Hand-over note: city fire brigade, old-town district

The brigade can't get ladder trucks into its narrow streets. It wants an electric multirotor drone that takes a hose up from the engine and throws water at a facade. Other brigades will follow; plan for 60 a year.

**Flying**
- Payload 50 kg, hanging at the hose connection. Take-off mass below 150 kg.
- Ten minutes' hover at full load.
- It must come down under control if any one motor dies.
- It starts between parked vehicles, from a space 3.5 m square.

**Water and drop load**
- Their hose is 25 mm lay-flat in 20 m lengths, with 20 bar at the aircraft. They want a jet of at least 10 m.
- It also carries their 3 kg dry-powder bomb, dropped on command. The bomb hangs by a steel eye, 20 mm across, 5 mm thick, with an 11 mm hole.
- The pilot must see ahead and straight down.

**Handling**
- It travels in a locker 1.3 m wide, 1.4 m deep and 1.2 m high. The water gear may come off and travel separately.
- Two firefighters with one hex key make it ready in ten minutes.
- A hard landing puts twice the landing weight on any two of its feet.
- It works in rain, smoke and its own spray.

**Money and maker**
Production cost should stay under EUR 20,000, and all tooling together under EUR 10,000. The maker is a small airframe firm with machining, sheet-metal, welding, printing and electronics assembly of its own. The usual outside suppliers do composites, castings, forgings, extrusions, plastic and rubber mouldings, springs and coatings.

---

### What the aircraft must lift and resist

I allow 67 kg for the aircraft with batteries. With 50 kg of payload that is 117 kg, or 1,148 N. I want about twice that in thrust.

A 10 mm jet at 20 bar pushes back with 2 × 2 MPa × 78.5 mm² = 314 N. A 12 mm jet would push with 452 N, so I stay at 10 mm. The water leaves at up to 63 m/s.

### Eight motors on four arms

Four single rotors are simplest, but one dead motor loses the aircraft. Eight separate rotors in a ring fit the 3.5 m square with discs of about 1.025 m. Their 6.6 m² would even hover on a little less power than my 5.9 m², but they need eight folding arms and eight latches.

I choose four arms, each with one rotor above and one below, turning opposite ways. Bought 54-inch blades give 1,370 mm discs. With the axes 1,556 mm apart, the whole is 2.93 m square. A pair gives 650 N, so the total is 2,600 N, 2.3 times the full weight.

### Folding down, not sideways

The hinges on one side stand 731 mm apart, and each arm reaches 719 mm beyond its hinge. Two arms folded level would have to pass each other, with pods over 300 mm tall. So the arms fold down, and their ends hang 57 mm above the ground. With the blades laid along the arms, the plan is about 1.01 by 1.12 m.

The hinge pin lies 41 mm below the arm's axis. Thrust then shuts the joint's faces and pulls on the pin. The moment is 650 N × 0.642 m = 417 N·m, so the pin sees at most 417 / 0.041 = 10.2 kN. A sprung lever on top only holds the arm up on the ground, and opens by thumb.

### Tubes from stock

Carbon tubes would save about 1.3 kg over the four arms, but they need bonded ends wherever a bolt or clamp bears. The 150 kg limit leaves room and the cost aim does not, so I use drawn 7075 tube, sawn and drilled.

The arm is 50 × 2 mm. Where it leaves the frame it carries 650 N × 0.748 m = 486 N·m, or 140 MPa. Clamped sleeves, milled from 7075, join it to the hinge.

Each arm ends in a 6061 corner block between two 3 mm plates of laser-cut 7075. Pegs on the block, 12 mm thick, sit in reamed holes and carry 530 N·m / 67 mm = 7.9 kN into each plate. The screws only clamp. Milled walls close the frame.

### Motors, bearings and blades

Direct drive needs no gearbox. The motors are rated 13 N·m, with 26 N·m at the peak. The payload hangs under the middle of the frame, 32 mm to the right (I name the sides as seen from the front), so each right-hand pair gives 1,148 / 4 + 490 × 0.032 / (2 × 1.556) = 292 N. If full thrust takes full torque, that is 26 × 292 / 650 = 11.7 N·m. Behind the rear crossbar, 250 mm aft, the payload would ask the rear right pair for about 330 N and 13.2 N·m, just over the rating.

Each shaft runs in two 6003 bearings. The one at the foot is fixed and takes thrust both ways. The other floats on a wave washer, so heat can't jam the pair. Vanes under the turned bell draw air through the motor and throw water out.

At 2,400 rpm a 315 g blade pulls with 0.315 × 251² × 0.277 = 5.5 kN. Its pivot is therefore held at both ends, between a milled hub and a laser-cut strap. Friction washers let the blade fold by hand.

### Power and leads

Two 11 kg packs are easier to lift than one of 22 kg. They drop through the deck into a folded sheet box, under a bar with two thumb screws. I expect 220 A in hover: 68 Ah × 0.8 / 220 A gives 15 minutes. The peak is 912 A, or 456 A a pack, behind 500 A fuses.

Each speed controller sits in its pod and has its own 125 A fuse. The leads run inside the arm, with about 65 mm of slack in loose turns for the fold.

### A fixed lance between the front rotors

A steerable nozzle needs sealed joints and two drives. I fix the lance and let the pilot aim by flying. It passes between the front discs, about 50 mm clear of the nearer one in plan and about 170 mm below it. The bomb release takes the middle of the front crossbar, so the lance lies 32 mm to the right.

The lance is a 25 × 2 mm tube that ends in an elbow under the middle of the frame. A spar of the same tube runs on from the elbow, so that split clamps under both crossbars hold the whole. Four screws free it. Under the elbow, a swivelling quick coupling stops the hose winding up. Each crossbar takes half of the hose's 490 N, and those 245 N bend it to about 44 MPa if its ends are free to turn.

### Legs for a bad landing

Landing weight is 70 kg with the bomb, so twice that on two feet is 687 N each. A foot lies beyond its leg, and the skid's leverage puts 1,115 N on that leg. With no help from the crossbar, the 30 × 1.5 mm leg sees about 312 MPa at its socket, its axial load included. The 25 × 2 mm skid sees 166 MPa. Both are 7075, which yields at about 500 MPa.

### Processes for sixty a year

Most fittings are milled or turned from stock, which needs no dies. The canopy is vacuum-formed ABS over one simple tool; an injection mould that size would eat the tooling budget. The pod caps are printed in nylon. Only the rubber feet get a small mould.

### Building and servicing

The motors are built and balanced first. The arm leads are bolted to the bus bars before the deck closes, and each arm is threaded over them. Legs, arms, pods, electronics and canopy follow, and the blades go on only after the rotor senses are checked. A stop button in the rear wall cuts all eight drives before anyone touches a blade.

### Check against the brief

- **Payload 50 kg:** to be tested. Thrust is 2.3 times the weight, and the right-hand pairs hover at 292 N and 11.7 N·m, within their rating. With 10 kg more they give 317 N at 12.7 N·m, so close to the rating, and to one rotor's 325 N, that thrust and torque must be measured first.
- **Take-off below 150 kg:** met at 117 kg by my allowance. A count of every aluminium piece and solid blade may add 10 kg, still to be weighed; with that and the bomb it is 130 kg.
- **Ten minutes:** to be tested; 15 expected, but only about 12 if full thrust really takes 912 A, since power follows thrust to the power 1.5. With 10 kg more that falls to 10.8, so the current must be measured at that weight too.
- **One dead motor:** to be tested. At full payload a right-hand pair gives 292 N and its surviving rotor at most about 325 N. That rotor can carry the load alone, which it couldn't with the hose 250 mm aft, but at 26 × 292 / 325 = 23.4 N·m, far over its rating, so its heat decides for how long, and that must outlast the descent. With 10 kg more it needs 317 N and 25.4 N·m, which leaves almost nothing for control, so the other arms must then help. With one 20 m hose the pair gives only about 205 N.
- **3.5 m space:** met, 2.93 m.
- **Locker:** met, about 1.01 × 1.12 m and 0.95 m high, lance off.
- **Jet of 10 m:** to be tested. With one full hose the aircraft leans 23° into the recoil, so the jet points down and the pilot must hover above the target.
- **Hose and bomb:** met; the 26 mm tail fits 25 mm hose, and the release takes the 5 mm eye between jaws 10 mm apart, with a 6 mm bolt through its 11 mm hole. The bomb hangs about 65 mm clear of the hose's fittings, and reaches them only if it swings about 25° aft.
- **View:** met ahead and, in level hover, straight down. The front camera sees ahead, but not straight down: the release's guard reaches 10 mm past its axis, and the bomb hangs there too. A second small camera therefore looks down from the right side of the battery box, and the radio carries both pictures. Nothing below it stands within 90 mm of its axis; the hose shows at one side. When the aircraft leans 23° into the recoil, straight down lies that far off this camera's axis, so its lens must be chosen to see over 46° fore and aft.
- **Ready in ten minutes:** to be tested. One 3 mm hex key is enough: it turns the lance's four screws, and the rest goes by hand.
- **Hard landing:** to be tested. Leg and skid hold, but the 3 mm plate above the leg sockets also bends, and I haven't worked that out. That sum, with up to 1,115 N × 0.273 m = 304 N·m from a leg, must come before the test; if the plate yields, it needs a stiffener over each socket.
- **Rain, smoke and spray:** missed as the model stands, and to be tested once it has its lid. The motor bearings have only their own lip seals. The canopy is open above the packs, whose plugs aren't sealed, so it needs a lid, which isn't in the model yet.
- **Cost and tooling:** not costed. Stock tube, the formed canopy and printed caps serve them. Parts, work and tools must be priced before release, against the EUR 20,000 and EUR 10,000.

One more need is missed: a snagged hose can't be shed in flight. The quick coupling must get a drive that opens it on the pilot's command, at some cost in weight and money. The force and stroke that its sleeve needs under load have to be worked out, and from them the drive, its supply and a guard against opening by mistake. Then it has to be tested, with nobody near the thrashing hose end, at 20 bar and the most that full thrust can pull on a snag, 2,600 − 657 = 1,943 N.

### Open points

The model below still lacks a way to shed the hose and a lid over the packs, and both hold up its release.

design.py (build123d, millimetres) builds the pieces and their assembly, and ends with product, the parts list, where each made piece names the folder of its shop programs. Its other words: bodies: what moves as one, the first standing still; joins: how the copies of a body hold; joints: a tree, each at 0 in the pose drawn; stops: copies that meet at the end of a range; loops: pins that close a linkage; springs: their two ends; cables: drawn only; order: each copy with the way it comes from, and how far; show: about six seconds of the product at work; along: threaded on before the wire is fixed; beside: lies by the product; yearly: how many are made in a year; spec: the ratings, loads, sizes and flows of such a product; drives: what moves each axis; tools: tool points with their payload; balances: it walks, flies, swims or balances. Part 1 of 4:

FILE: design.py
"""Hose-fed coaxial X8 firefighting multirotor: four folding arms, eight direct-drive rotors, a fixed lance and a drop release."""

import functools
import math

from build123d import *


# ---------------------------------------------------------------- layout
WHEELBASE = 2200  # across the diagonal; the rotor axes stand on a square
ARM_ANGLE, DIHEDRAL = 40, 1.5  # from x, and above the level
ARM_LENGTH = 642  # fold seam to rotor axis
STUB_REACH = 143  # face of the arm root to fold seam
FRAME_Z, FRAME_H, PLATE_T = 813, 64, 3  # middle of the frame, room between its plates, plate
FLOOR_Z, DECK_Z = FRAME_Z - FRAME_H / 2, FRAME_Z + FRAME_H / 2 + PLATE_T  # top faces of the two plates
BELLY_Z = FLOOR_Z - PLATE_T
LEAD_IN = 0.8  # chamfer at the mouth of every seat
PLAY = 0.1  # of a precision tube, drawn to h11, in its socket
PITCH = {3: 0.5, 4: 0.7, 5: 0.8, 6: 1, 8: 1.25}  # ISO metric coarse
CLEAR = {3: 3.4, 4: 4.5, 5: 5.5, 6: 6.6, 8: 9}  # ISO 273 medium
CLINCH_HOLE = 5.4  # for a self-clinching nut M4
COUNTERSINK, SUNK = 6.9, 0.1  # for an ISO 10642 M3, and how far its head lies under the face

# ---------------------------------------------------------------- centre frame
FRAME_X, FRAME_Y = 208, 300  # half width and half length of the plates
BAY_X, BAY_Y, BAY_WEB, BAY_R = 120, 180, 16, 10  # battery openings in the plates, the web between them, and their corners
WALL_T, WALL_SKIN, WALL_RAIL, WALL_RIB = 8, 2, 15, 4
END_WALL_Y, END_WALL_HALF, END_WALL_SCREWS = 297, 147, (-110, 0, 110)
SIDE_WALL_X, SIDE_WALL_HALF, SIDE_WALL_SCREWS = 206, 226, (-212, -120, 0, 120, 212)
RIB_PITCH, RIB_LEAN = 76, 40  # diagonal ribs of the walls, and how far each leans over its height
BUTTON_X, BUTTON_D = RIB_PITCH / 2, 16  # stop button in the rear wall
ROOT_L, ROOT_W, ROOT_SEAT = 60, 72, 52  # arm root block, and how deep the stub tube sits in it
COLLAR_D, COLLAR_L, COLLAR_FLATS, COLLAR_BOLT = 60, 37, 57, 20
ROOT_SCREWS = [(x, y) for x in (-9, -51) for y in (-28, 28)]
ROOT_PEGS, PEG_HOLE, PEG_PLAY, PEG_LEAD, PEG_H = [(-ROOT_L / 2, y) for y in (-17, 17)], 12, 0.04, 0.4, 2.8  # they carry the arm's moment into reamed holes of both plates
STANDOFF_D, STANDOFF_THREAD = 10, 11
BOX_POSTS = [(x, y) for x in (-143, 143) for y in (-112, -40, 40, 112)]  # standoffs that carry the battery box
BAR_POSTS = [(-90, 0), (90, 0)]  # standoffs under the battery bar
BOX_X, BOX_Y, BOX_H, BOX_T, BOX_R = 127, 186, 102, 2, 2  # outside of the battery box, sheet, inner bend radius
BOX_FLANGE, BOX_FLANGE_HALF, BOX_RELIEF = 26, 130, 4.5  # the walls end that far short of the corners
BOX_Z = BELLY_Z - BOX_H
PACK_W, PACK_L, PAD_T = 237, 169, 3  # battery pack, 1.5 clear all round, and the rubber pad under it
PACK_FOOT, PAD_PLAY = (167, 99), 0.5  # the pack's foot nests in the pad's window
PACK_Z = BOX_Z + BOX_T + PAD_T
FOAM_L, FOAM_W, FOAM_T, FOAM_SQUEEZE, FOAM_Y = 200, 20, 6, 2, 26  # the strips under the battery bar that press on the packs
PACK_TOP, PACK_Y = DECK_Z - FOAM_T + FOAM_SQUEEZE, (BAY_Y + BAY_WEB / 2) / 2
PACK_H = PACK_TOP - PACK_Z
GUIDE_L, GUIDE_H, GUIDE_T, GUIDE_Z, GUIDE_SCREWS = 238, 14, 4, 12, (-112, -70, 70, 112)  # plastic strips in the box's ends, and their screws
BAR_L, BAR_W, BAR_H, BAR_T = 220, 80, 13, 2  # battery bar, a channel
UPRIGHT_W, UPRIGHT_H, UPRIGHT_FOOT, UPRIGHT_T, UPRIGHT_Y = 62, 82, 52, 3, 182
UPRIGHT_SCREWS, TIE_HOLES = [(-23, 30), (23, 30)], [(x, UPRIGHT_H - 8) for x in (-21, -7, 7, 21)]
SOCKET_W, SOCKET_L, SOCKET_H, SOCKET_Z = 34, 52, 30, 40  # battery socket, its middle above the deck
SOCKET_SCREWS = [(-10, SOCKET_Z + 11), (10, SOCKET_Z + 11)]
PLUG_W, PLUG_H, PLUG_GRIP = 26, 14, 0.04
BUS_Y, BUS_L, BUS_W, BUS_T = (201, 229), 116, 18, 6  # plus and minus bus bars
BUS_POSTS, BUS_FEED, POST_H = (-48, 48), 17, 20
BUS_Z = FLOOR_Z + POST_H + BUS_T
LUG_T, LOCK_T = 2.5, 1.6  # palm of a cable lug, and the spring washer on it
ARM_LUG, ARM_FUSE = (25, 9), (46, 14)  # reach from the bolt, and diameter, of an arm lead's lug and of its fuse
SHIELD_Y, SHIELD_L, SHIELD_T, SHIELD_TABS, SHIELD_HOLE = 185, 270, 1.5, (-105, -45, 45, 105), 4  # between battery bay and bus bars
FEED_D, FEED_HOLE, FEED_SLOT = 11, 15, 20  # battery cable, the hole for its sealing grommet, and the slot round both in the upright's foot
DRAINS, DRAIN_D = [(x, y) for x in (-70, 70) for y in (-268, 268)], 6  # in the bottom plate
SIGNAL_WAY, DROP_WAY, WAY_D = (84, 266), (172, -112), 20  # cable holes in the plates, for grommets
BOARD_AT, BOARD_W, BOARD_L, BOARD_T, BOARD_LIFT = (171, -10), 48, 170, 1.6, 6  # hub board
BOARD_HOLES = [(x, y) for x in (-19, 19) for y in (-80, 80)]
BOARD_Z = DECK_Z + BOARD_LIFT + BOARD_T
DRIVE_NAMES = [f"arm {arm} {level}" for arm in (1, 4, 3, 2) for level in ("upper", "lower")]
BOARD_PLUGS = {**{name: (-15, y) for name, y in zip([*DRIVE_NAMES, "stop"], range(-64, 65, 16))},  # sealed, latching JST JWPF sockets; the servo's is a sealed M8
               **{name: (14, y) for name, y in (("upper throttles", -68), ("lower throttles", -51), ("radio", -34), ("gimbal", -21), ("servo", -6), ("supply", 69))}}
SERVO_LEAD_Z = 38  # above the deck, where the servo's lead leaves its angled plug
RAIL_T, RAIL_L, RAIL_FOOT, RAIL_H = 2, 330, 197, 28  # canopy rail, the x at which its foot begins
RAIL_SCREWS, CANOPY_SCREWS, CANOPY_SCREW_Z = SIDE_WALL_SCREWS[1:-1], (-150, 150), 18
MAST_AT, MAST_D, MAST_H, MAST_DISC = (-204, -274), 11, 88, 26
MAST_EAR, MAST_STUD = 26, 9  # width of the ear that it stands on, and the M6 stud for the antenna
PUCK_D, PUCK_H, PUCK_WAY = 64, 15, (-186, -238)

# ---------------------------------------------------------------- canopy: flat facets, each by three points (x, y, height above the deck) of one quarter
CANOPY_RIM, CANOPY_WALL, CANOPY_R = 1, 2.45, 8
CANOPY_X, CANOPY_LEAN = 218, 6
CANOPY_FACETS = [
    [(0, 0, 77), (100, 0, 77), (0, 100, 77)],  # crown
    [(0, 180, 76), (100, 180, 76), (0, 268, 52)],  # bonnet
    [(0, 268, 52), (100, 268, 52), (0, 291, 33)],  # brow
    [(0, 291, 33), (100, 291, 33), (0, 305, 0)],  # nose
    [(122, 0, 77), (122, 100, 77), (210, 0, 44)],  # shoulder
    [(CANOPY_X, 0, 0), (CANOPY_X, 100, 0), (CANOPY_X - 100 * math.tan(math.radians(CANOPY_LEAN)), 0, 100)],  # side
    [(160, 305, 0), (218, 236, 0), (156, 302, 40)],  # corner skirt
    [(152, 304, 7), (212, 170, 42), (100, 282, 42)],  # corner facet
    [(122, 176, 77), (100, 268, 51), (208, 150, 46)],  # haunch
]
HATCH_X, HATCH_Y = 122, 182  # bay opening
HATCH_NOTCH, HATCH_REAR, HATCH_SIDE = (35, 236), (73, 198), (134, -108, -40)  # notches at its ends and sides

# ---------------------------------------------------------------- arm and fold
ARM_D, ARM_WALL = 50, 2
ARM_BOLT_HOLE, SEAM_CHAMFER = 5.1, 2  # close on the M5 cross bolts, which clock the arm; edge of the cable bore at the fold
SLEEVE_D, SLEEVE_FLATS, SLEEVE_TOP, SLEEVE_BLEND = 57, 56, 29, 8.5
SLEEVE_IN, SLEEVE_OUT, SLEEVE_STOP, SLEEVE_WAY = 102, 98, 12, 44  # lengths either side of the seam, tube stop, cable bore
FOLD_Z, FOLD_PIN, FOLD_BUSH, FOLD_LUG, FORK_W, FOLD_RANGE = -41, 10, 12, 15, 29, 90
EYE = 10.5  # half size of the hinge eyes
EAR_W, EAR_Z, SLIT_W, SLIT_SAW = 16, -35, 1.5, 63
ROOT_EARS, SOCKET_EARS = (-64, -46), (72, 90)
ROOT_BOLT, SOCKET_BOLT = -33, 60
LATCH_PIVOT, LATCH_REACH, LATCH_TILT, LATCH_LIFT = (96, 36), 90, 6, 8
PIN_HOLE, JAW_PLAY = 5.97, 0.15  # undersize reamer for a 6 m6 dowel; room between the jaw and the catch pin
LATCH_PIN, LATCH_PIN_L, LATCH_EYE, HORN_W, HORN_TOP = 6, 24, 6.5, 12, 6.5
LATCH_NOSE, JAW_DEPTH, LATCH_REST = 14, 5, (-26, -16)  # the lever's nose beyond the catch pin, its jaw, and the stretch of it that rests on the socket
PIN_HEAD, PIN_FLATS, PIN_WASHER = (16, 4), 13, 1.6  # head of the hinge pin, and the large washer under its nut
CATCH = (LATCH_PIVOT[0] - LATCH_REACH * math.cos(math.radians(LATCH_TILT)), LATCH_PIVOT[1] + LATCH_REACH * math.sin(math.radians(LATCH_TILT)))
LEVER_W, LEVER_UNDER, LEVER_T, LEVER_TAB, CHEEK_T = 30, 7.5, 3, 38, 4
TAIL_END, SPRING_X, SPRING_SEAT, SPRING_D, SPRING_WIRE, SPRING_L, SPRING_FREE = 121, 113, 28, 7, 0.9, 14.4, 19  # latch spring
LATCH_OPEN = math.radians(LATCH_TILT + LATCH_LIFT)
TAIL_TOP = LATCH_PIVOT[1] + (LEVER_UNDER - (TAIL_END - LATCH_PIVOT[0]) * math.sin(LATCH_OPEN)) / math.cos(LATCH_OPEN)  # the thumb tab stops on it

# ---------------------------------------------------------------- pod: x outward from the rotor axis, z from the tube's axis
SADDLE_IN, SADDLE_OUT, SADDLE_W, SADDLE_TOP, SADDLE_GAP = -62, 38, 56, 44, 0.5
FLANGE_W, FLANGE_TOP, CLAMP_Y, CLAMP_X = 86, 10, 37, (-42, -6, 28)
SIDE_SCREWS, SIDE_SCREW_Z, CAP_SCREWS = (-20, 12), 37, [(y, 36) for y in (-21.5, 21.5)]
MOTOR_Z, HOUSING_W, HOUSING_FOOT, HOUSING_ROOF = 66, 64, 30, 61
ESC_END, ESC_STEP, ESC_W, ESC_FLOOR, ESC_ROOF, ESC_TOP, ESC_HUMP = -210, -132, 74, 28, 51, 58, 65
FIN_PITCH, FIN_GAP, FIN_DEPTH, LID_T = 11, 5, 3.5, 1.5
LID_SCREWS = [(x, y) for x in (-191, -112) for y in (-35, 35)]
SIDE_PANEL = (-152, 40, 56, 12, 0.8)  # sunk into each flank of the controller's housing: x, z, length, height, depth
ESC_TERMINALS, ESC_PLUG_L, ESC_TONGUE = -112, 22, 8  # the controller's sockets
HARNESS_PLUG, PHASE_PLUG = (28, 10, 47), (19, 6, 55.5)  # width, height and z of their plugs
POD_DOWEL_X, POD_DOWEL_HOLE = 26, 6.1  # a dowel in each saddle clocks the pod on its tube
BUFFER_X, BUFFER_W = -130, 8  # rubber ring between the tube and the controllers' lids
CAP_KNEE, CAP_END, CAP_H, CAP_FACE, CAP_WALL, LAMP, LAMP_Z = 62, 77, 128, (46, 84), 2.5, (18, 10), 28
ARM_TUBE_L = ARM_LENGTH + SADDLE_OUT - SLEEVE_STOP
STUB_L = ROOT_SEAT + STUB_REACH - SLEEVE_STOP
SLACK_R = 16  # of the loose turns in which the leads lie in the arm

# ---------------------------------------------------------------- motor: z from its foot
MOTOR_D, BAND, RING_BORE = 136, (7, 46), 130
STATOR_D, STATOR_BORE, STACK, SLOTS, MAGNETS, AIR_GAP = 122, 46, (14, 39), 36, 42, 0.6
SHAFT_D, BEARING_D, BEARING_W, BEARING_Z = 17, 35, 10, (5, 39.5)  # two 6003 2RS C3
BEARING_GRIP, BEARING_SLIP, PILOT_H = 0.02, 0.02, 4.9  # the inner one is fixed in an N7 seat, and the housing's pilot backs it; the outer one floats in an H7 seat
WAVE_BORE, WAVE_D, WAVE_FREE, WAVE_FITTED, WAVE_T = 29, 34.6, 3.8, 1.7, 0.4  # stock wave washer for a 35 seat, which preloads the pair
SPACER_BORE, SPACER_D = 17.1, 21  # between the inner rings
SHAFT_SEAT, SHAFT_HEAD, CLIP_GROOVE = 18, 22, 16.2  # circlip DIN 471 17 x 1
JOURNAL_D, SEAT_GRIP = SHAFT_D + 0.01, 0.06  # ground to m5; interference of the shaft in the bell
BELL_D, BELL_UNDER, BELL_COVER, BELL_TOP = 139, 50.5, 52.5, 60
VANES, VANE_W, VANE_START = 12, 8, 32  # the bell's underside is a fan: it draws air in at the base's vents and throws air and water out under its rim
BALANCE_PCD, BALANCE_ANGLES = 104, range(30, 360, 90)  # screws for the shims that balance a rotor
MOTOR_PCD, HUB_PCD, VENT_R, VENT_D, VENT_ANGLES = 60, 31, 51, 18, (-26, 0, 26, 154, 180, 206)
HUB_T, HUB_D, HUB_EYE, PIVOT_X, STRAP_T = 13, 42, 34, 42, 4
PIVOT_D, PIVOT_L, WASHER_D, WASHER_T = 10, 20, 32, 1  # shoulder screw ISO 7379 10 x 20
DISC_FREE, DISC_FITTED = 1.15, 0.7  # heights of the disc spring that presses the friction washers on the blade with 250 N
ROOT_T = PIVOT_L - STRAP_T - DISC_FITTED - 2 * WASHER_T
BLADE_Z = BELL_TOP + HUB_T + WASHER_T + ROOT_T / 2
STRAP_Z = BELL_TOP + HUB_T + PIVOT_L - STRAP_T
BLADE = [(4, 16, -16, 0, 12.5, 0), (14, 17, -17, 0, 12.5, 0), (24, 18, -20, 4, 13, 0), (36, 20, -28, 12, 13, 0), (50, 23, -37, 17, 12.5, 0), (66, 27, -45, 20, 12, 0),
         (95, 33, -54, 20, 11, 0), (140, 40, -56, 18, 10, 0), (210, 43, -51, 15, 9, 0), (300, 40, -44, 12, 7.5, 0), (400, 34, -36, 10, 6, 0), (490, 29, -29, 9, 5, 0),
         (560, 25, -24, 8, 4, 0), (600, 22, -21, 8, 3.5, 0), (622, 12, -22, 8, 3, -1), (643, -6, -25, 8, 2, -3)]
BLADE_NOSE, BLADE_TAIL, BLADE_CAMBER = 1.6, 1, 0.03  # lands at the edges, camber as a share of the chord
BLADE_FLUTES, FLUTED, FLUTE_DEPTH = 9, (0.14, 0.86), 0.003  # shallow flutes along both faces: between which shares of the chord, and how deep as a share of it
BLADE_FOLD = (-111, 114)  # a blade folds back and forward until it meets the hub
ROTOR_ANGLES = (51, 54, 130, 133, 53, 51, 139, 141)  # of each pair of blades from x, as parked; upper then lower, arm by arm
ROTOR_SENSES = (-1, 1, 1, -1, -1, 1, 1, -1)  # 1: anticlockwise from above

LEG_D, LEG_WALL, LEG_SPLAY, LEG_Y = 30, 1.5, 20, 170
SKID_X, SKID_Z, SKID_L, TUBE_D, TUBE_WALL = 460, 28, 770, 25, 2
LEG_SPAN = (BELLY_Z - SKID_Z) / math.cos(math.radians(LEG_SPLAY))
LEG_TOP_X = SKID_X - LEG_SPAN * math.sin(math.radians(LEG_SPLAY))
BOSS_D, BOSS_FLATS, SMALL_BOSS_D, SMALL_BOSS_FLATS = 36, 34.6, 32, 31
LEG_SEAT, LEG_BOSS, LEG_BOLT = 14, 70, 50  # down the leg from the belly
LEG_SCREWS = [(x, y) for x in (-17, 6) for y in (-25, 25)]
TEE_L, TEE_SEAT, TEE_BOSS, TEE_BOLT = 52, 18, 62, 44  # up the leg from the skid
FOOT_D, FOOT_L, FOOT_SEAT = 56, 72, 62
CROSSBAR_Z, BAR_SEAT, BAR_FACE, BAR_BOSS, BAR_HOLES, BAR_RING_BOLT = 520, 24, 28, 72, (38, 62), -18
CROSSBAR_DOWN = (BELLY_Z - CROSSBAR_Z) / math.cos(math.radians(LEG_SPLAY))
CROSSBAR_X = LEG_TOP_X + CROSSBAR_DOWN * math.sin(math.radians(LEG_SPLAY))
LANCE_X, LANCE_DROP, LANCE_SEAT = 32, 32, 35
LANCE_Z, COUPLING_Y, ELBOW_Y = CROSSBAR_Z - LANCE_DROP, -1126, 0  # the hose hangs under the middle of the frame
PINCH_W, PINCH_TOP, PINCH_SCREW = 14, 27, 21.5  # ears of the slit clamps
LANCE_CAP, LANCE_GAP, LANCE_SCREW = (43, 20, 16), 0.5, 17  # the cap of the lance's split clamp, half the gap that it closes, and the x of its screws
COUPLING_L, NOZZLE_D, NOZZLE_L, OUTLET_D, WATER_D = 78, 48, 120, 10, 18
WATER_THREAD, WATER_PITCH, PILOT_D, SEAL_Z, SEAL_GROOVE = 30, 1.5, 26, 23.4, (22.8, 2.8)  # M30 x 1.5 with an O-ring 23 x 2
PORT, SPIGOT, FLUTE_START = (15, 18, 31), (3, 13, 29), 22  # depths of thread, core and pilot; lengths to relief, thread and tip
TIP_MOUTH, NOZZLE_CONE, OUTLET_L, TIP_LIP = 16.5, 14, 15, 6  # smooth-bore tip: its mouth, the angle at which it closes in, its parallel outlet, and the lip that it seats on
TIP_L = OUTLET_L + (TIP_MOUTH - OUTLET_D) / 2 / math.tan(math.radians(NOZZLE_CONE / 2))
TIP_SEAT, LIP_D = NOZZLE_L - TIP_LIP, OUTLET_D + 2  # the jet passes clear of the lip
ELBOW_D, ELBOW_SOCKET, ELBOW_DROP, TAIL_D, TAIL_L = 38, 55, 46, 26, 60  # tail for 25 mm lay-flat hose
TAIL_COLLAR, TAIL_FLATS, BANDS, BAND_W = 14, 36, (25, 44), 18  # collar with spanner flats; middles and width of the two hose clamps
BARB_PITCH, BARB_H, BARB_ROOT = 8, 1, 2  # under the clamps
BARB_FACES = range(TAIL_COLLAR + BARB_PITCH, TAIL_L, BARB_PITCH)
HOSE_WALL, HOSE_SQUEEZE = 1.5, 0.35
COUPLER_L, COUPLER_NOSE, COUPLER_SEAT = 80, 27, (10, 44)  # quick coupling between elbow and tail; its plug's nose, and where that lies in the socket
COUPLER_LOCK = (32, 2)  # where its balls lie in the plug's groove, and how deep
LANCE_L = ELBOW_Y - ELBOW_SOCKET + LANCE_SEAT - (COUPLING_Y - LANCE_SEAT)
SPAR_L = LEG_Y + SMALL_BOSS_D / 2 + 4 - (ELBOW_Y + ELBOW_SOCKET - LANCE_SEAT)  # from the elbow to just behind the rear clamp
COIL_AT, COIL_H, COIL_PITCH, COIL_TURNS, COIL_CORE = (-198, 166), 46, 12, 12, 38
SERVO_AT, SERVO_SEAT, CRANK_R, CRANK_SWING = (-34, -45), -18, 18, 32  # release, from the middle of the front crossbar
SERVO_HOLES = [(x, y) for x in (-34.85, 14.65) for y in (-5, 5)]  # standard 40 x 20 servo
BOLT_D, BOLT_L, BOLT_Y, BOLT_Z, YOKE_W, RELEASE_FOOT = 6, 70, 3, -79, 14, -88
STROKE = 2 * CRANK_R * math.sin(math.radians(CRANK_SWING))
YOKE_X, OVERTRAVEL = SERVO_AT[0] + STROKE / 2, 1.5  # the yoke has that much to spare at each end, so that the servo never stalls
HANGER_X, HANGER_EYE, HANGER_BORE, JAW_GAP, JAW_FLARE = -2, 20, 11, 10, 30  # the jaws open out below the bolt, and let the bomb go in a bank
SEAT_PIN, SEAT_PIN_L, SEAT_HOLE = 4, 24, 3.97  # two dowels across the jaws are a vee that centres the eye on the bolt
SEAT_PINS = [(BOLT_Y + s * (HANGER_EYE + SEAT_PIN) / 8**0.5, BOLT_Z + (HANGER_EYE + SEAT_PIN) / 8**0.5) for s in (-1, 1)]
BOLT_TIP, BOLT_GROOVE = 10, (3.2, 0.5)  # where the shut bolt ends; width and depth of the groove for the yoke's screw
DISH_D, DISH_FLAT, DISH_H, DISH_T, DISH_SCREWS = 150, 114, 16, 1.5, [(-11, -17), (6.5, -17)]
DISH_BEND, DISH_HOLE = 8, 32
BOMB_D, BOMB_Z = 165, 286
CAMERA_AT, CAMERA_R = (0, -232, 604), 41
GIMBAL_MOTOR_D, GIMBAL_MOTOR_L, HEAD_HALF = 28, 9, 27
GIMBAL_SCREWS = [(-10, 108), (10, 108)]  # x, and height above the camera
RADIO_AT, RADIO_SIZE, RADIO_SCREWS = (-100, 716), (54, 76, 68), (-45, 45)
DOWN_AT, DOWN_SIZE, DOWN_SCREWS = (60, 702), (30, 30, 40), (-24, 24)  # camera that looks straight down, behind the radio
CONTROLLER_AT, POWER_AT, POWER_SIZE = (0, -264), (173, 110), (40, 56, 20)  # on the deck
FUSE_AT, FUSE_SIZE, FUSE_TAB = (58, 236), (34, 14, 16), 13  # holder of a power module's fuse
SUPPLIES = ((1, 1), (-1, 1), (-1, -1))  # the quarters of the deck with a power module and its fuse: one for the payload, two for the flight controller
TAG_DOWN, TAG_TURN, TAG_TILT = 112, 48, -60  # down the front right leg, round it, and in its own plane
TAG_SIZE, TAG_EYE, TAG_CORNER = (68, 46, 0.5), 7, 6

CORNER = (Align.MIN, Align.MIN, Align.MIN)
STANDING = (Align.CENTER, Align.CENTER, Align.MIN)
HANGING = (Align.CENTER, Align.CENTER, Align.MAX)

# ---------------------------------------------------------------- where the links stand
HEADINGS = (-ARM_ANGLE, ARM_ANGLE, 180 - ARM_ANGLE, 180 + ARM_ANGLE)  # front right, rear right, rear left, front left
RISE = Rot(0, -DIHEDRAL, 0)
ROOT_RUN = (STUB_REACH + ARM_LENGTH) * math.cos(math.radians(DIHEDRAL))
ROOTS = [Pos(sx * WHEELBASE / 8**0.5, sy * WHEELBASE / 8**0.5, FRAME_Z) * Rot(0, 0, heading) * Pos(-ROOT_RUN, 0, 0)
         for (sx, sy), heading in zip(((1, -1), (1, 1), (-1, 1), (-1, -1)), HEADINGS)]
SEAMS = [root * RISE * Pos(STUB_REACH, 0, 0) for root in ROOTS]
LEVERS = [seam * Pos(LATCH_PIVOT[0], 0, LATCH_PIVOT[1]) * Rot(0, LATCH_TILT, 0) for seam in SEAMS]
PODS = [seam * Pos(ARM_LENGTH, 0, 0) for seam in SEAMS]
DRIVES = [pod * Rot(flip, 0, 0) for pod in PODS for flip in (0, 180)]
MOTORS = [drive * Pos(0, 0, MOTOR_Z) for drive in DRIVES]
PARKED = [(angle - HEADINGS[k // 2]) * (1, -1)[k % 2] for k, angle in enumerate(ROTOR_ANGLES)]
ROTORS = [motor * Rot(0, 0, angle) for motor, angle in zip(MOTORS, PARKED)]
PIVOTS = [rotor * Rot(0, 0, side) * Pos(PIVOT_X, 0, BLADE_Z) for rotor in ROTORS for side in (0, 180)]
BLADES = [pivot * Rot(180 * (k // 2 % 2), 0, 0) for k, pivot in enumerate(PIVOTS)]
SIDES = ENDS = (Rot(0, 0, 0), Rot(0, 0, 180))  # right then left; rear then front
LEG_TOPS = [side * Pos(LEG_TOP_X, y, BELLY_Z) for side in SIDES for y in (-LEG_Y, LEG_Y)]
LEGS = [top * Rot(0, -LEG_SPLAY, 0) for top in LEG_TOPS]
TEES = [leg * Pos(0, 0, -LEG_SPAN) for leg in LEGS]
BAR_CLAMPS = [leg * Pos(0, 0, -CROSSBAR_DOWN) for leg in LEGS]
SKIDS = [side * Pos(SKID_X, 0, SKID_Z) * Rot(0, -LEG_SPLAY, 0) for side in SIDES]
LANCE_CLAMPS = [Pos(LANCE_X, y, CROSSBAR_Z) for y in (-LEG_Y, LEG_Y)]
UPRIGHTS = [end * Pos(0, UPRIGHT_Y, DECK_Z) for end in ENDS]
BUSES = [end * Pos(0, y, BUS_Z) for end in ENDS for y in BUS_Y]
PACKS = [end * Pos(0, PACK_Y, PACK_Z) for end in ENDS]
RELEASE = Pos(0, -LEG_Y, CROSSBAR_Z)
SERVO = RELEASE * Location(Plane((SERVO_AT[0], SERVO_SEAT, SERVO_AT[1]), x_dir=(0, 0, 1), z_dir=(0, 1, 0)))
ELBOW = Pos(LANCE_X, ELBOW_Y, LANCE_Z)
COUPLING = Pos(LANCE_X, COUPLING_Y, LANCE_Z) * Rot(90, 0, 0)
NOZZLE = COUPLING * Pos(0, 0, COUPLING_L)
COUPLER = ELBOW * Pos(0, 0, -ELBOW_DROP) * Rot(180, 0, 0)
HOSE_TAIL = COUPLER * Pos(0, 0, COUPLER_L)
FUSES = [Pos(sx * FUSE_AT[0], sy * FUSE_AT[1], DECK_Z) * Rot(0, 0, 180 * (sy < 0)) for sx, sy in SUPPLIES]
CAMERA = Pos(*CAMERA_AT)
TAG_TIE = LEGS[0] * Pos(0, 0, -TAG_DOWN) * Rot(0, 0, TAG_TURN)
TAG = TAG_TIE * Pos(TAG_EYE / 2, -LEG_D / 2, 0) * Rot(90, 0, 0) * Rot(0, 0, TAG_TILT)
TO_X, TO_Y, FROM_X, FROM_Y, FLIP = Rot(0, 90, 0), Rot(-90, 0, 0), Rot(0, -90, 0), Rot(90, 0, 0), Rot(180, 0, 0)  # turn z to +x, +y, -x, -y, -z


def point(place, x=0, y=0, z=0):
    return tuple((place * Pos(x, y, z)).position)


def way(place, x=0, y=0, z=0):
    return tuple((place * Pos(x, y, z)).position - place.position)


def on_circle(diameter, angles):
    return [(diameter / 2 * math.cos(math.radians(a)), diameter / 2 * math.sin(math.radians(a))) for a in angles]


MOTOR_SCREWS, HUB_SCREWS = on_circle(MOTOR_PCD, range(45, 360, 90)), on_circle(HUB_PCD, range(45, 360, 90))
ROOT_HOLES = [point(root, x, y)[:2] for root in ROOTS for x, y in ROOT_SCREWS]
PEG_HOLES = [point(root, x, y)[:2] for root in ROOTS for x, y in ROOT_PEGS]
LEG_HOLES = [point(top, x, y)[:2] for top in LEG_TOPS for x, y in LEG_SCREWS]
END_HOLES = [point(end, x, END_WALL_Y - WALL_T / 2)[:2] for end in ENDS for x in END_WALL_SCREWS]
SIDE_HOLES, RAIL_HOLES = ([point(side, SIDE_WALL_X - WALL_T / 2, y)[:2] for side in SIDES for y in ys] for ys in (SIDE_WALL_SCREWS, RAIL_SCREWS))
POST_HOLES = [point(bus, x)[:2] for bus in BUSES for x in BUS_POSTS]
UPRIGHT_HOLES = [point(upright, x, y)[:2] for upright in UPRIGHTS for x, y in UPRIGHT_SCREWS]
SHIELD_HOLES = [point(end, x, SHIELD_Y)[:2] for end in ENDS for x in SHIELD_TABS]
FUSE_HOLES = [point(fuse, 0, FUSE_TAB)[:2] for fuse in FUSES]
FEED_HOLES = [point(bus)[:2] for bus in BUSES]
BALANCE_SCREWS = on_circle(BALANCE_PCD, BALANCE_ANGLES)
SPACER_HOLES = [(BOARD_AT[0] + x, BOARD_AT[1] + y) for x, y in BOARD_HOLES]
CANOPY_SIDE = Pos(CANOPY_X, 0, 0) * Rot(0, -CANOPY_LEAN, 0)  # the canopy's side, from the deck


# ---------------------------------------------------------------- features that many pieces share
def outline(corners, plane=Plane.XY):
    """A face through corners (u, v) or (u, v, radius)."""
    if sum(a[0] * b[1] - b[0] * a[1] for a, b in zip(corners, [*corners[1:], corners[0]])) < 0:
        corners = corners[::-1]
    with BuildSketch() as face:
        Polygon(*[c[:2] for c in corners], align=None)
        for u, v, radius in (c for c in corners if len(c) > 2):
            fillet(face.vertices().sort_by_distance((u, v, 0))[0], radius)
    return plane * face.sketch


def mirrored(half):
    """Corners of one half, followed by their mirror images across u = 0."""
    return [*half, *[(-c[0], *c[1:]) for c in half[::-1]]]


def turned(profile, place=Location(), mode=Mode.ADD):
    """Revolves (radius, z) corners about the z of a place."""
    revolve(place * outline(profile, Plane.XZ), Axis(place), mode=mode)


def block(x, y, z, mode=Mode.ADD):
    """A box between two x, two y and two z."""
    with Locations((min(x), min(y), min(z))):
        Box(abs(x[1] - x[0]), abs(y[1] - y[0]), abs(z[1] - z[0]), align=CORNER, mode=mode)


def drill(places, d, depth):
    """Holes that go down the z of each place."""
    with Locations(*places):
        Cylinder(d / 2, depth, align=HANGING, mode=Mode.SUBTRACT)


def tap(places, d, depth):
    """Blind threads, with the core hole running on below them."""
    drill(places, d, depth)
    drill(places, d - PITCH[d], depth + 2 * PITCH[d])


def seat(place, d, depth, lead=LEAD_IN):
    """A bore with a lead-in or a countersink, down the z of a place."""
    turned([(0, 0), (d / 2 + lead, 0), (d / 2, -lead), (d / 2, -depth), (0, -depth)], place, Mode.SUBTRACT)


def boss(place, d, flats, length, start=0):
    """A round boss up the z of a place, with two flats across its y for a cross bolt."""
    with BuildSketch() as section:
        Circle(d / 2)
        Rectangle(d + 1, flats, mode=Mode.INTERSECT)
    extrude(place * Pos(0, 0, start) * section.sketch, length - start)


def tube(d, wall, length, holes=()):
    """A tube from z = 0 up, with cross holes (z, diameter, turn about the tube)."""
    with BuildPart() as piece:
        Cylinder(d / 2, length, align=STANDING)
        Cylinder(d / 2 - wall, length, align=STANDING, mode=Mode.SUBTRACT)
        for z, hole, turn in holes:
            drill([Pos(0, 0, z) * Rot(0, 0, turn) * TO_Y * Pos(0, 0, d)], hole, 2 * d)
    return piece.part


# ================================================================ centre frame
def plate_outline():
    """Both plates: an oblong whose corners are cut square to the arms."""
    x, y, _ = point(ROOTS[1])
    slope = math.tan(math.radians(ARM_ANGLE))
    quarter = [(FRAME_X, y - (FRAME_X - x) / slope, 4), (x - (FRAME_Y - y) * slope, FRAME_Y, 4)]
    with BuildSketch() as plate:
        add(outline(mirrored([(u, -v, r) for u, v, r in quarter[::-1]] + quarter)))
        with Locations(*[(0, s * (BAY_Y + BAY_WEB / 2) / 2) for s in (-1, 1)]):
            RectangleRounded(2 * BAY_X, BAY_Y - BAY_WEB / 2, BAY_R, mode=Mode.SUBTRACT)
        with Locations(DROP_WAY):
            Circle(WAY_D / 2, mode=Mode.SUBTRACT)
        with Locations(*ROOT_HOLES):
            Circle(CLEAR[5] / 2, mode=Mode.SUBTRACT)
        with Locations(*END_HOLES, *SIDE_HOLES, *BOX_POSTS, *BAR_POSTS):
            Circle(CLEAR[4] / 2, mode=Mode.SUBTRACT)
        with Locations(*SHIELD_HOLES):
            Circle(SHIELD_HOLE / 2, mode=Mode.SUBTRACT)
    return plate.sketch


def make_bottom_plate():
    with BuildPart() as plate:
        extrude(plate_outline(), PLATE_T)
        drill([Pos(x, y, PLATE_T) for x, y in LEG_HOLES], CLEAR[5], PLATE_T)
        drill([Pos(x, y, PLATE_T) for x, y in POST_HOLES], CLEAR[6], PLATE_T)
        drill([Pos(x, y, PLATE_T) for x, y in DRAINS], DRAIN_D, PLATE_T)
        for x, y in PEG_HOLES:
            seat(Pos(x, y, PLATE_T), PEG_HOLE, PLATE_T, PEG_LEAD)
    return plate.part


def make_top_plate():
    with BuildPart() as plate:
        extrude(plate_outline(), PLATE_T)
        r = MAST_EAR / 2  # ear for the antenna mast
        extrude(Pos(*MAST_AT) * Rot(0, 0, ARM_ANGLE - 90) * outline(mirrored([(r, -9, 9), (r, 24)])), PLATE_T)
        drill([Pos(x, y, PLATE_T) for x, y in FEED_HOLES], FEED_HOLE, PLATE_T)
        drill([Pos(SIGNAL_WAY[0], s * SIGNAL_WAY[1], PLATE_T) for s in (-1, 1)], WAY_D, PLATE_T)
        for x, y in PEG_HOLES:
            seat(Pos(x, y, 0) * FLIP, PEG_HOLE, PLATE_T, PEG_LEAD)
        drill([Pos(x, y, PLATE_T) for x, y in UPRIGHT_HOLES], CLINCH_HOLE, PLATE_T)
        drill([Pos(x, y, PLATE_T) for x, y in SPACER_HOLES + FUSE_HOLES], 3, PLATE_T)
        drill([Pos(*MAST_AT, PLATE_T)], CLEAR[4], PLATE_T)
    return plate.part


def ribbed_wall(half, bevel, screws, ribs):
    """A wall along x, its ribbed face at y = 0 looking to +y, tapped in both edges."""
    top = FRAME_H / 2 - WALL_RAIL
    end = half - bevel - 8
    ribs = [(k - (ribs - 1) / 2) * RIB_PITCH for k in range(ribs)]
    edges = [(-end, 0), *[(x, RIB_LEAN / 2) for x in ribs], (end, 0)]
    with BuildPart() as wall:
        extrude(outline(mirrored([(half - bevel, -WALL_T), (half, -1), (half, 0)]) if bevel else mirrored([(half, -WALL_T), (half, 0)])), FRAME_H / 2, both=True)
        for (a, lean_a), (b, lean_b) in zip(edges, edges[1:]):
            a, b = a + WALL_RIB / 2, b - WALL_RIB / 2
            extrude(outline([(a - lean_a, -top, 4.5), (b - lean_b, -top, 4.5), (b + lean_b, top, 4.5), (a + lean_a, top, 4.5)], Plane.XZ), WALL_T - WALL_SKIN, mode=Mode.SUBTRACT)
        tap([Pos(x, -WALL_T / 2, 0) * turn * Pos(0, 0, FRAME_H / 2) for x in screws for turn in (Rot(), FLIP)], 4, 10.5)
    return wall.part


def make_front_wall():
    return ribbed_wall(END_WALL_HALF, 10, END_WALL_SCREWS, 3)


def make_rear_wall():
    with BuildPart() as wall:
        add(make_front_wall())
        drill([Pos(BUTTON_X, 0, 0) * TO_Y], BUTTON_D + 0.2, WALL_T)
    return wall.part


def make_side_wall():
    return ribbed_wall(SIDE_WALL_HALF, 0, SIDE_WALL_SCREWS, 5)


def make_arm_root():
    """Corner block of the frame; origin in its outer face, on the arm's axis."""
    along = RISE * TO_X
    with BuildPart() as root:
        block((-ROOT_L, 0), (-ROOT_W / 2, ROOT_W / 2), (-FRAME_H / 2, FRAME_H / 2))
        split(bisect_by=Plane(along * Pos(0, 0, -1)), keep=Keep.BOTTOM)
        with BuildSketch():  # waist between the screw columns
            with Locations(*[(-ROOT_L / 2, s * (ROOT_W / 2 + 3)) for s in (-1, 1)]):
                RectangleRounded(28, 20, 6.5)
        extrude(amount=FRAME_H / 2, both=True, mode=Mode.SUBTRACT)
        with Locations(*ROOT_PEGS):
            Cylinder((PEG_HOLE - PEG_PLAY) / 2, FRAME_H + 2 * PEG_H)
        boss(along, COLLAR_D, COLLAR_FLATS, COLLAR_L, -2)
        seat(along * Pos(0, 0, COLLAR_L), ARM_D + PLAY, COLLAR_L + ROOT_SEAT)
        drill([along], SLEEVE_WAY, ROOT_L + 2)
        drill([RISE * Pos(COLLAR_BOLT, ROOT_W / 2, 0) * TO_Y], ARM_BOLT_HOLE, ROOT_W)
        tap([Pos(x, y, 0) * turn * Pos(0, 0, FRAME_H / 2) for x, y in ROOT_SCREWS for turn in (Rot(), FLIP)], 5, 13)
    return root.part


def make_standoff():
    with BuildPart() as standoff:
        Cylinder(STANDOFF_D / 2, FRAME_H)
        chamfer(standoff.edges().filter_by(GeomType.CIRCLE), 0.5)
        tap([turn * Pos(0, 0, FRAME_H / 2) for turn in (Rot(), FLIP)], 4, STANDOFF_THREAD)
    return standoff.part


def make_battery_box():
    """Folded tray; origin in the middle of its underside."""
    t, r, side, end = BOX_T, BOX_R, BOX_Y - BOX_RELIEF, BOX_X - BOX_RELIEF
    with BuildPart() as box:
        extrude(outline(mirrored([(BOX_X, 0, r + t), (BOX_X, BOX_H - r - t - 4), (BOX_X - t, BOX_H - r - t - 4), (BOX_X - t, t, r)]), Plane.XZ), side, both=True)
        extrude(outline(mirrored([(BOX_Y, 0, r + t), (BOX_Y, BOX_H - 1), (BOX_Y - t, BOX_H - 1), (BOX_Y - t, t, r)]), Plane.YZ), end, both=True)
        for s in (-1, 1):
            flange = [(BOX_X, BOX_H - 10), (BOX_X, BOX_H - t, r), (BOX_X + BOX_FLANGE, BOX_H - t), (BOX_X + BOX_FLANGE, BOX_H), (BOX_X - t, BOX_H, r + t), (BOX_X - t, BOX_H - 10)]
            extrude(outline([(s * c[0], *c[1:]) for c in flange], Plane.XZ), BOX_FLANGE_HALF, both=True)
        drill([Pos(x, y, BOX_H) for x, y in BOX_POSTS], CLEAR[4], t)
        drill([Pos(x, -BOX_Y, CAMERA_AT[2] + z - BOX_Z) * FROM_Y for x, z in GIMBAL_SCREWS], CLINCH_HOLE, t)
        drill([Pos(BOX_X, middle + y, z - BOX_Z) * TO_X for (middle, z), ys in ((RADIO_AT, RADIO_SCREWS), (DOWN_AT, DOWN_SCREWS)) for y in ys], CLINCH_HOLE, t)
        drill([end * Pos(x, BOX_Y, GUIDE_Z) * TO_Y for end in ENDS for x in GUIDE_SCREWS], CLEAR[3], t)
    return box.part


def make_battery_pad():
    with BuildPart() as pad:
        with BuildSketch():
            RectangleRounded(PACK_W - 10, PACK_L - 10, 10)
            RectangleRounded(PACK_FOOT[0] + PAD_PLAY, PACK_FOOT[1] + PAD_PLAY, 10, mode=Mode.SUBTRACT)
        extrude(amount=PAD_T)
    return pad.part


def make_pack_guide():
    with BuildPart() as guide:
        with BuildSketch():
            RectangleRounded(GUIDE_L, GUIDE_H, 3)
        extrude(amount=GUIDE_T)
        drill([Pos(x, 0, GUIDE_T) for x in GUIDE_SCREWS], 3, GUIDE_T)
    return guide.part


def make_battery_bar():  # laps both packs and presses them down through its foam strips
    half, t = BAR_W / 2, BAR_T
    with BuildPart() as bar:
        extrude(outline(mirrored([(half, 0, 2 * t), (half, BAR_H), (half - t, BAR_H), (half - t, t, t)]), Plane.YZ), BAR_L / 2, both=True)
        drill([Pos(x, y, t) for x, y in BAR_POSTS], CLEAR[4], t)
    return bar.part


def make_socket_upright():
    """Carries a battery socket; origin on the deck, in the face that looks into the bay."""
    t = UPRIGHT_T
    with BuildPart() as upright:
        extrude(outline([(0, 0, 2 * t), (UPRIGHT_FOOT, 0), (UPRIGHT_FOOT, t), (t, t, t), (t, UPRIGHT_H), (0, UPRIGHT_H)], Plane.YZ), UPRIGHT_W / 2, both=True)
        with BuildSketch(Plane.XZ):
            with Locations((0, SOCKET_Z - 3)):
                RectangleRounded(PLUG_W + 1, PLUG_H + 1, 2)
            with Locations(*TIE_HOLES):
                Circle(2.5)
        extrude(amount=-t, mode=Mode.SUBTRACT)
        for x, z in SOCKET_SCREWS:  # countersunk, so that the pack slides past
            seat(Pos(x, 0, z) * FROM_Y, CLEAR[3], t, (COUNTERSINK - CLEAR[3]) / 2)
        with BuildSketch():
            with Locations((0, UPRIGHT_FOOT)):
                SlotOverall(2 * (UPRIGHT_FOOT - 9), FEED_SLOT, rotation=90)
            with Locations(*UPRIGHT_SCREWS):
                Circle(CLEAR[4] / 2)
        extrude(amount=t, mode=Mode.SUBTRACT)
    return upright.part


def make_bus_bar():  # tinned, then insulated with epoxy powder but for its contact pads
    with BuildPart() as bar:
        with BuildSketch():
            RectangleRounded(BUS_L, BUS_W, 3)
        extrude(amount=-BUS_T)
        drill([Pos(x, 0) for x in BUS_POSTS], CLEAR[6], BUS_T)
        drill([Pos(BUS_FEED, 0)], 6, BUS_T)
    return bar.part


def make_bus_shield():  # keeps fingers and tools in an empty bay off the bus bars; it is bowed to spring its tabs out of the plates
    with BuildPart() as shield:
        with BuildSketch():
            RectangleRounded(SHIELD_L, FRAME_H - 0.4, 3)
            with Locations(*[(x, 0) for x in SHIELD_TABS]):
                RectangleRounded(SHIELD_HOLE - 0.6, FRAME_H + 4, 0.8)
        extrude(amount=SHIELD_T)
    return shield.part


def make_hub_board():
    with BuildPart() as board:
        with BuildSketch():
            Rectangle(BOARD_W, BOARD_L)
            with Locations(*BOARD_HOLES):
                Circle(1.6, mode=Mode.SUBTRACT)
        extrude(amount=BOARD_T)
    return board.part


@functools.cache
def canopy_body(inset=0.0, below=20):
    """The canopy as a solid, that far inside its outer face and that far down past the deck."""
    with BuildPart() as body:
        block((-300, 300), (-400, 400), (-60, 100))
        planes = {}
        for corners in CANOPY_FACETS:
            for sx, sy in ((1, 1), (-1, 1), (1, -1), (-1, -1)):
                a, b, c = (Vector(sx * x, sy * y, z) for x, y, z in corners)
                normal = (b - a).cross(c - a).normalized()
                normal *= math.copysign(1, normal.Z)
                planes[tuple(round(v, 4) + 0 for v in normal)] = Plane(a - normal * CANOPY_R, z_dir=normal)
        for plane in planes.values():
            split(bisect_by=plane, keep=Keep.BOTTOM)
        offset(amount=CANOPY_R - inset, kind=Kind.ARC)
        split(bisect_by=Plane.XY.offset(-below), keep=Keep.TOP)
    return body.part


def hatch_outline():
    x, y, r = HATCH_X, HATCH_Y, 3.5
    (nx, ny), (rx, ry), (sx, sa, sb) = HATCH_NOTCH, HATCH_REAR, HATCH_SIDE
    return outline(mirrored([(nx, -ny, r), (nx, -y), (x, -y, r), (x, sa), (sx, sa, r), (sx, sb, r), (x, sb), (x, y, r), (rx, y), (rx, ry, r), (nx, ry), (nx, ny, r)]))


def make_canopy():
    with BuildPart() as canopy:
        add(canopy_body(0, -CANOPY_RIM))
        add(canopy_body(CANOPY_WALL), mode=Mode.SUBTRACT)
        extrude(hatch_outline(), 100, mode=Mode.SUBTRACT)
        drill([Pos(*PUCK_WAY, 100)], 8, 100)
        drill([side * CANOPY_SIDE * Pos(1, y, CANOPY_SCREW_Z) * TO_X for side in SIDES for y in CANOPY_SCREWS], CLEAR[4], 6)
    return canopy.part


def make_canopy_rail():
    lean = math.radians(CANOPY_LEAN)

    def face(inset, z):
        return CANOPY_X - inset / math.cos(lean) - z * math.tan(lean), z

    outer, inner = CANOPY_WALL, CANOPY_WALL + RAIL_T
    with BuildPart() as rail:
        extrude(outline([(RAIL_FOOT, 0), (*face(outer, 0), 2 * RAIL_T), face(outer, RAIL_H), face(inner, RAIL_H - RAIL_T * math.sin(lean)), (*face(inner, RAIL_T), RAIL_T), (RAIL_FOOT, RAIL_T)], Plane.XZ), RAIL_L / 2, both=True)
        drill([Pos(SIDE_WALL_X - WALL_T / 2, y, RAIL_T) for y in RAIL_SCREWS], CLEAR[4], RAIL_T)
        drill([CANOPY_SIDE * Pos(0, y, CANOPY_SCREW_Z) * TO_X for y in CANOPY_SCREWS], CLINCH_HOLE, 6)
    return rail.part


def make_antenna_mast():
    r, top, tip = MAST_D / 2, MAST_DISC / 2, MAST_H + MAST_STUD
    with BuildPart() as mast:
        turned([(0, 0), (r, 0), (r, MAST_H - 10), (top, MAST_H - 2.5), (top, MAST_H), (2.3, MAST_H), (2.3, MAST_H + 1.6), (3, MAST_H + 1.6), (3, tip - 0.7), (2.3, tip), (0, tip)])
        tap([FLIP], 4, STANDOFF_THREAD)
    return mast.part


# ================================================================ arm and fold: origin in the seam, x outward
def make_stub_tube():
    return tube(ARM_D, ARM_WALL, STUB_L, [(ROOT_SEAT + COLLAR_BOLT, ARM_BOLT_HOLE, 0), (ROOT_SEAT + STUB_REACH + ROOT_BOLT, ARM_BOLT_HOLE, 0)])


def make_arm_tube():
    return tube(ARM_D, ARM_WALL, ARM_TUBE_L, [(SOCKET_BOLT - SLEEVE_STOP, ARM_BOLT_HOLE, 0), (ARM_LENGTH + POD_DOWEL_X - SLEEVE_STOP, POD_DOWEL_HOLE, 90)])


def sleeve_section(keel):
    """Round, with flats for the cross bolt, and blended into a ridge above and a keel below."""
    with BuildSketch() as section:
        Circle(SLEEVE_D / 2)
        Rectangle(HORN_W, 60, align=(Align.CENTER, Align.MIN))
        Rectangle(keel, 60, align=(Align.CENTER, Align.MAX))
        fillet([v for v in section.vertices() if 20 < abs(v.Y) < 30], SLEEVE_BLEND)
        Rectangle(SLEEVE_FLATS, 2 * SLEEVE_TOP, mode=Mode.INTERSECT)
    return Plane.YZ * section.sketch


def slit_saw(mouth):
    """Where the saw's middle stops in the slit of a sleeve whose mouth is at that x."""
    return mouth - math.copysign(44, mouth), -(ARM_D / 2 - 3 + SLIT_SAW / 2)

def sleeve_clamp(mouth, ears, bolt):
    """The tube's seat in a sleeve, with pinch ears, slit and cross bolt."""
    out = math.copysign(1, mouth)
    a, b = sorted((min(ears) - 6, max(ears) + 6), key=abs)
    extrude(outline([(a - 6 * out, 1 - SLEEVE_TOP), (a - 6 * out, -SLEEVE_TOP), (a, -SLEEVE_TOP, 5.5), (a, EAR_Z - 6, 5), (b, EAR_Z - 6, 5), (b, 1 - SLEEVE_TOP)], Plane.XZ), EAR_W / 2, both=True)
    entry = Pos(mouth, 0, 0) * Rot(0, 90 * out, 0)
    seat(entry, ARM_D + PLAY, abs(mouth) - SLEEVE_STOP)
    seat(Rot(0, -90 * out, 0), SLEEVE_WAY, abs(mouth), SEAM_CHAMFER)  # its chamfer spares the cables when the arm folds
    x, z = slit_saw(mouth)
    with Locations(Pos(x, 0, z) * TO_Y):
        Cylinder(SLIT_SAW / 2, SLIT_W, mode=Mode.SUBTRACT)
    block((x, mouth + out), (-SLIT_W / 2, SLIT_W / 2), (z, z + SLIT_SAW / 2), Mode.SUBTRACT)
    drill([Pos(x, EAR_W / 2, EAR_Z) * TO_Y for x in ears], 4, EAR_W)
    drill([Pos(x, EAR_W / 2, EAR_Z) * TO_Y for x in ears], CLEAR[4], EAR_W / 2)
    drill([Pos(bolt, SLEEVE_D, 0) * TO_Y], ARM_BOLT_HOLE, 2 * SLEEVE_D)


def make_hinge_root():
    x, z = CATCH
    with BuildPart() as root:
        extrude(sleeve_section(FORK_W), -SLEEVE_IN)
        fork = [(-28, 1 - SLEEVE_TOP), (-28, -SLEEVE_TOP), (-24, -SLEEVE_TOP, 5.5), (-EYE + 2, FOLD_Z - EYE, 8), (EYE, FOLD_Z - EYE, 8), (EYE, FOLD_Z + EYE, 7.5), (0, FOLD_Z + EYE), (0, 1 - SLEEVE_TOP)]
        extrude(outline(fork, Plane.XZ), FORK_W / 2, both=True)
        block((-30, 12), (-FOLD_LUG / 2 - 0.1, FOLD_LUG / 2 + 0.1), (-60, -SLEEVE_TOP), Mode.SUBTRACT)
        horn = [(-32, SLEEVE_TOP - 1), (0, SLEEVE_TOP - 1), (0, z - LATCH_EYE), (x + LATCH_EYE, z - LATCH_EYE, 6), (x + LATCH_EYE, z + HORN_TOP, 6), (x - 5, z + HORN_TOP, 6), (-26, SLEEVE_TOP, 10), (-32, SLEEVE_TOP)]
        extrude(outline(horn, Plane.XZ), HORN_W / 2, both=True)
        sleeve_clamp(-SLEEVE_IN, ROOT_EARS, ROOT_BOLT)
        drill([Pos(0, FORK_W / 2, FOLD_Z) * TO_Y], FOLD_PIN, FORK_W)
        drill([Pos(x, HORN_W / 2, z) * TO_Y], PIN_HOLE, HORN_W)
    return root.part


def make_hinge_socket():
    (x, z), heel = LATCH_PIVOT, FOLD_Z + SLEEVE_TOP  # the heel lands under the root when the arm hangs
    with BuildPart() as socket:
        extrude(sleeve_section(EAR_W), SLEEVE_OUT)
        lug = [(0, 1 - SLEEVE_TOP), (0, FOLD_Z + EYE), (0.6 - EYE, FOLD_Z + EYE, 7.5), (heel, FOLD_Z - 10), (heel, FOLD_Z - 14), (7, FOLD_Z - 12, 8), (28, -SLEEVE_TOP, 10), (34, -SLEEVE_TOP), (34, 1 - SLEEVE_TOP)]
        extrude(outline(lug, Plane.XZ), FOLD_LUG / 2, both=True)
        front, back = (point(Pos(x, 0, z) * Rot(0, LATCH_TILT, 0), u, 0, LEVER_UNDER)[::2] for u in LATCH_REST)  # the shut lever lies here, whether the arm is up or folded
        tail = [(x - 44, SLEEVE_TOP - 1), (x - 44, SLEEVE_TOP), (x - 37, SLEEVE_TOP, 6), (*front, 2), (*back, 5), (x + 3, z + LATCH_EYE - 0.5, 5), (x + 10, TAIL_TOP, 5.5), (TAIL_END, TAIL_TOP),
                (TAIL_END, ARM_D / 2 + 1), (x, ARM_D / 2 + 1), (x, SLEEVE_TOP - 1)]
        extrude(outline(tail, Plane.XZ), HORN_W / 2, both=True)
        sleeve_clamp(SLEEVE_OUT, SOCKET_EARS, SOCKET_BOLT)
        drill([Pos(0, FOLD_LUG / 2, FOLD_Z) * TO_Y], FOLD_BUSH, FOLD_LUG)
        drill([Pos(x, HORN_W / 2, z) * TO_Y], PIN_HOLE, HORN_W)
        drill([Pos(SPRING_X, 0, 45)], SPRING_D + 1, 45 - SPRING_SEAT)
    return socket.part


def make_hinge_pin():
    """Origin under the head; the shank comes to f7 with its plating."""
    r, grip, (head, high) = FOLD_PIN / 2 - 0.02, FORK_W + 0.2, PIN_HEAD
    with BuildPart() as pin:
        turned([(0, high), (head / 2 - 1, high), (head / 2, high - 1), (head / 2, 0), (r, 0), (r, -grip), (2.3, -grip), (2.3, -grip - 1.6), (3, -grip - 1.6), (3, -grip - 10.3), (2.3, -grip - 11), (0, -grip - 11)])
        for s in (-1, 1):  # spanner flats
            block((s * PIN_FLATS / 2, s * head), (-head, head), (0, high), Mode.SUBTRACT)
    return pin.part


def make_latch_lever():
    """Sprung hook; origin on its pivot, the catch pin on -x, the thumb tab on +x."""
    r, c, inner = LATCH_PIN / 2, -LATCH_REACH, HORN_W / 2 + 0.2
    jaw = c - r - JAW_PLAY
    with BuildPart() as lever:
        plan = [(c - LATCH_NOSE, LEVER_W / 2, 4), (10, LEVER_W / 2, 30), (LEVER_TAB, 9, 6)]
        extrude(outline([*plan, *[(u, -v, k) for u, v, k in plan[::-1]]], Plane.XY.offset(LEVER_UNDER)), LEVER_T)
        # The jaw's slanted nose rides over the catch pin as the arm comes up.
        cheek = [(c - LATCH_NOSE, LEVER_UNDER), (c - LATCH_NOSE, 2), (jaw - 1.5, -JAW_DEPTH), (jaw, -JAW_DEPTH), (jaw, r + 1, 2.9), (c + 14, r + 1, 3), (c + 20, 0),
                 (-14, 0, 3), (-5, -6.2, 5), (LATCH_EYE, -6.2, 6), (LATCH_EYE, LEVER_UNDER)]
        for s in (-1, 1):
            extrude(outline(cheek, Plane.XZ.offset(s * (inner + CHEEK_T / 2))), CHEEK_T / 2, both=True)
        drill([Pos(0, LEVER_W / 2, 0) * TO_Y], LATCH_PIN + 0.05, LEVER_W)
        drill([Pos(SPRING_X - LATCH_PIVOT[0] - 0.7, 0, LEVER_UNDER) * FLIP], SPRING_D + 1, 1)
    return lever.part


def make_latch_spring():
    return tube(SPRING_D, SPRING_WIRE, SPRING_L)
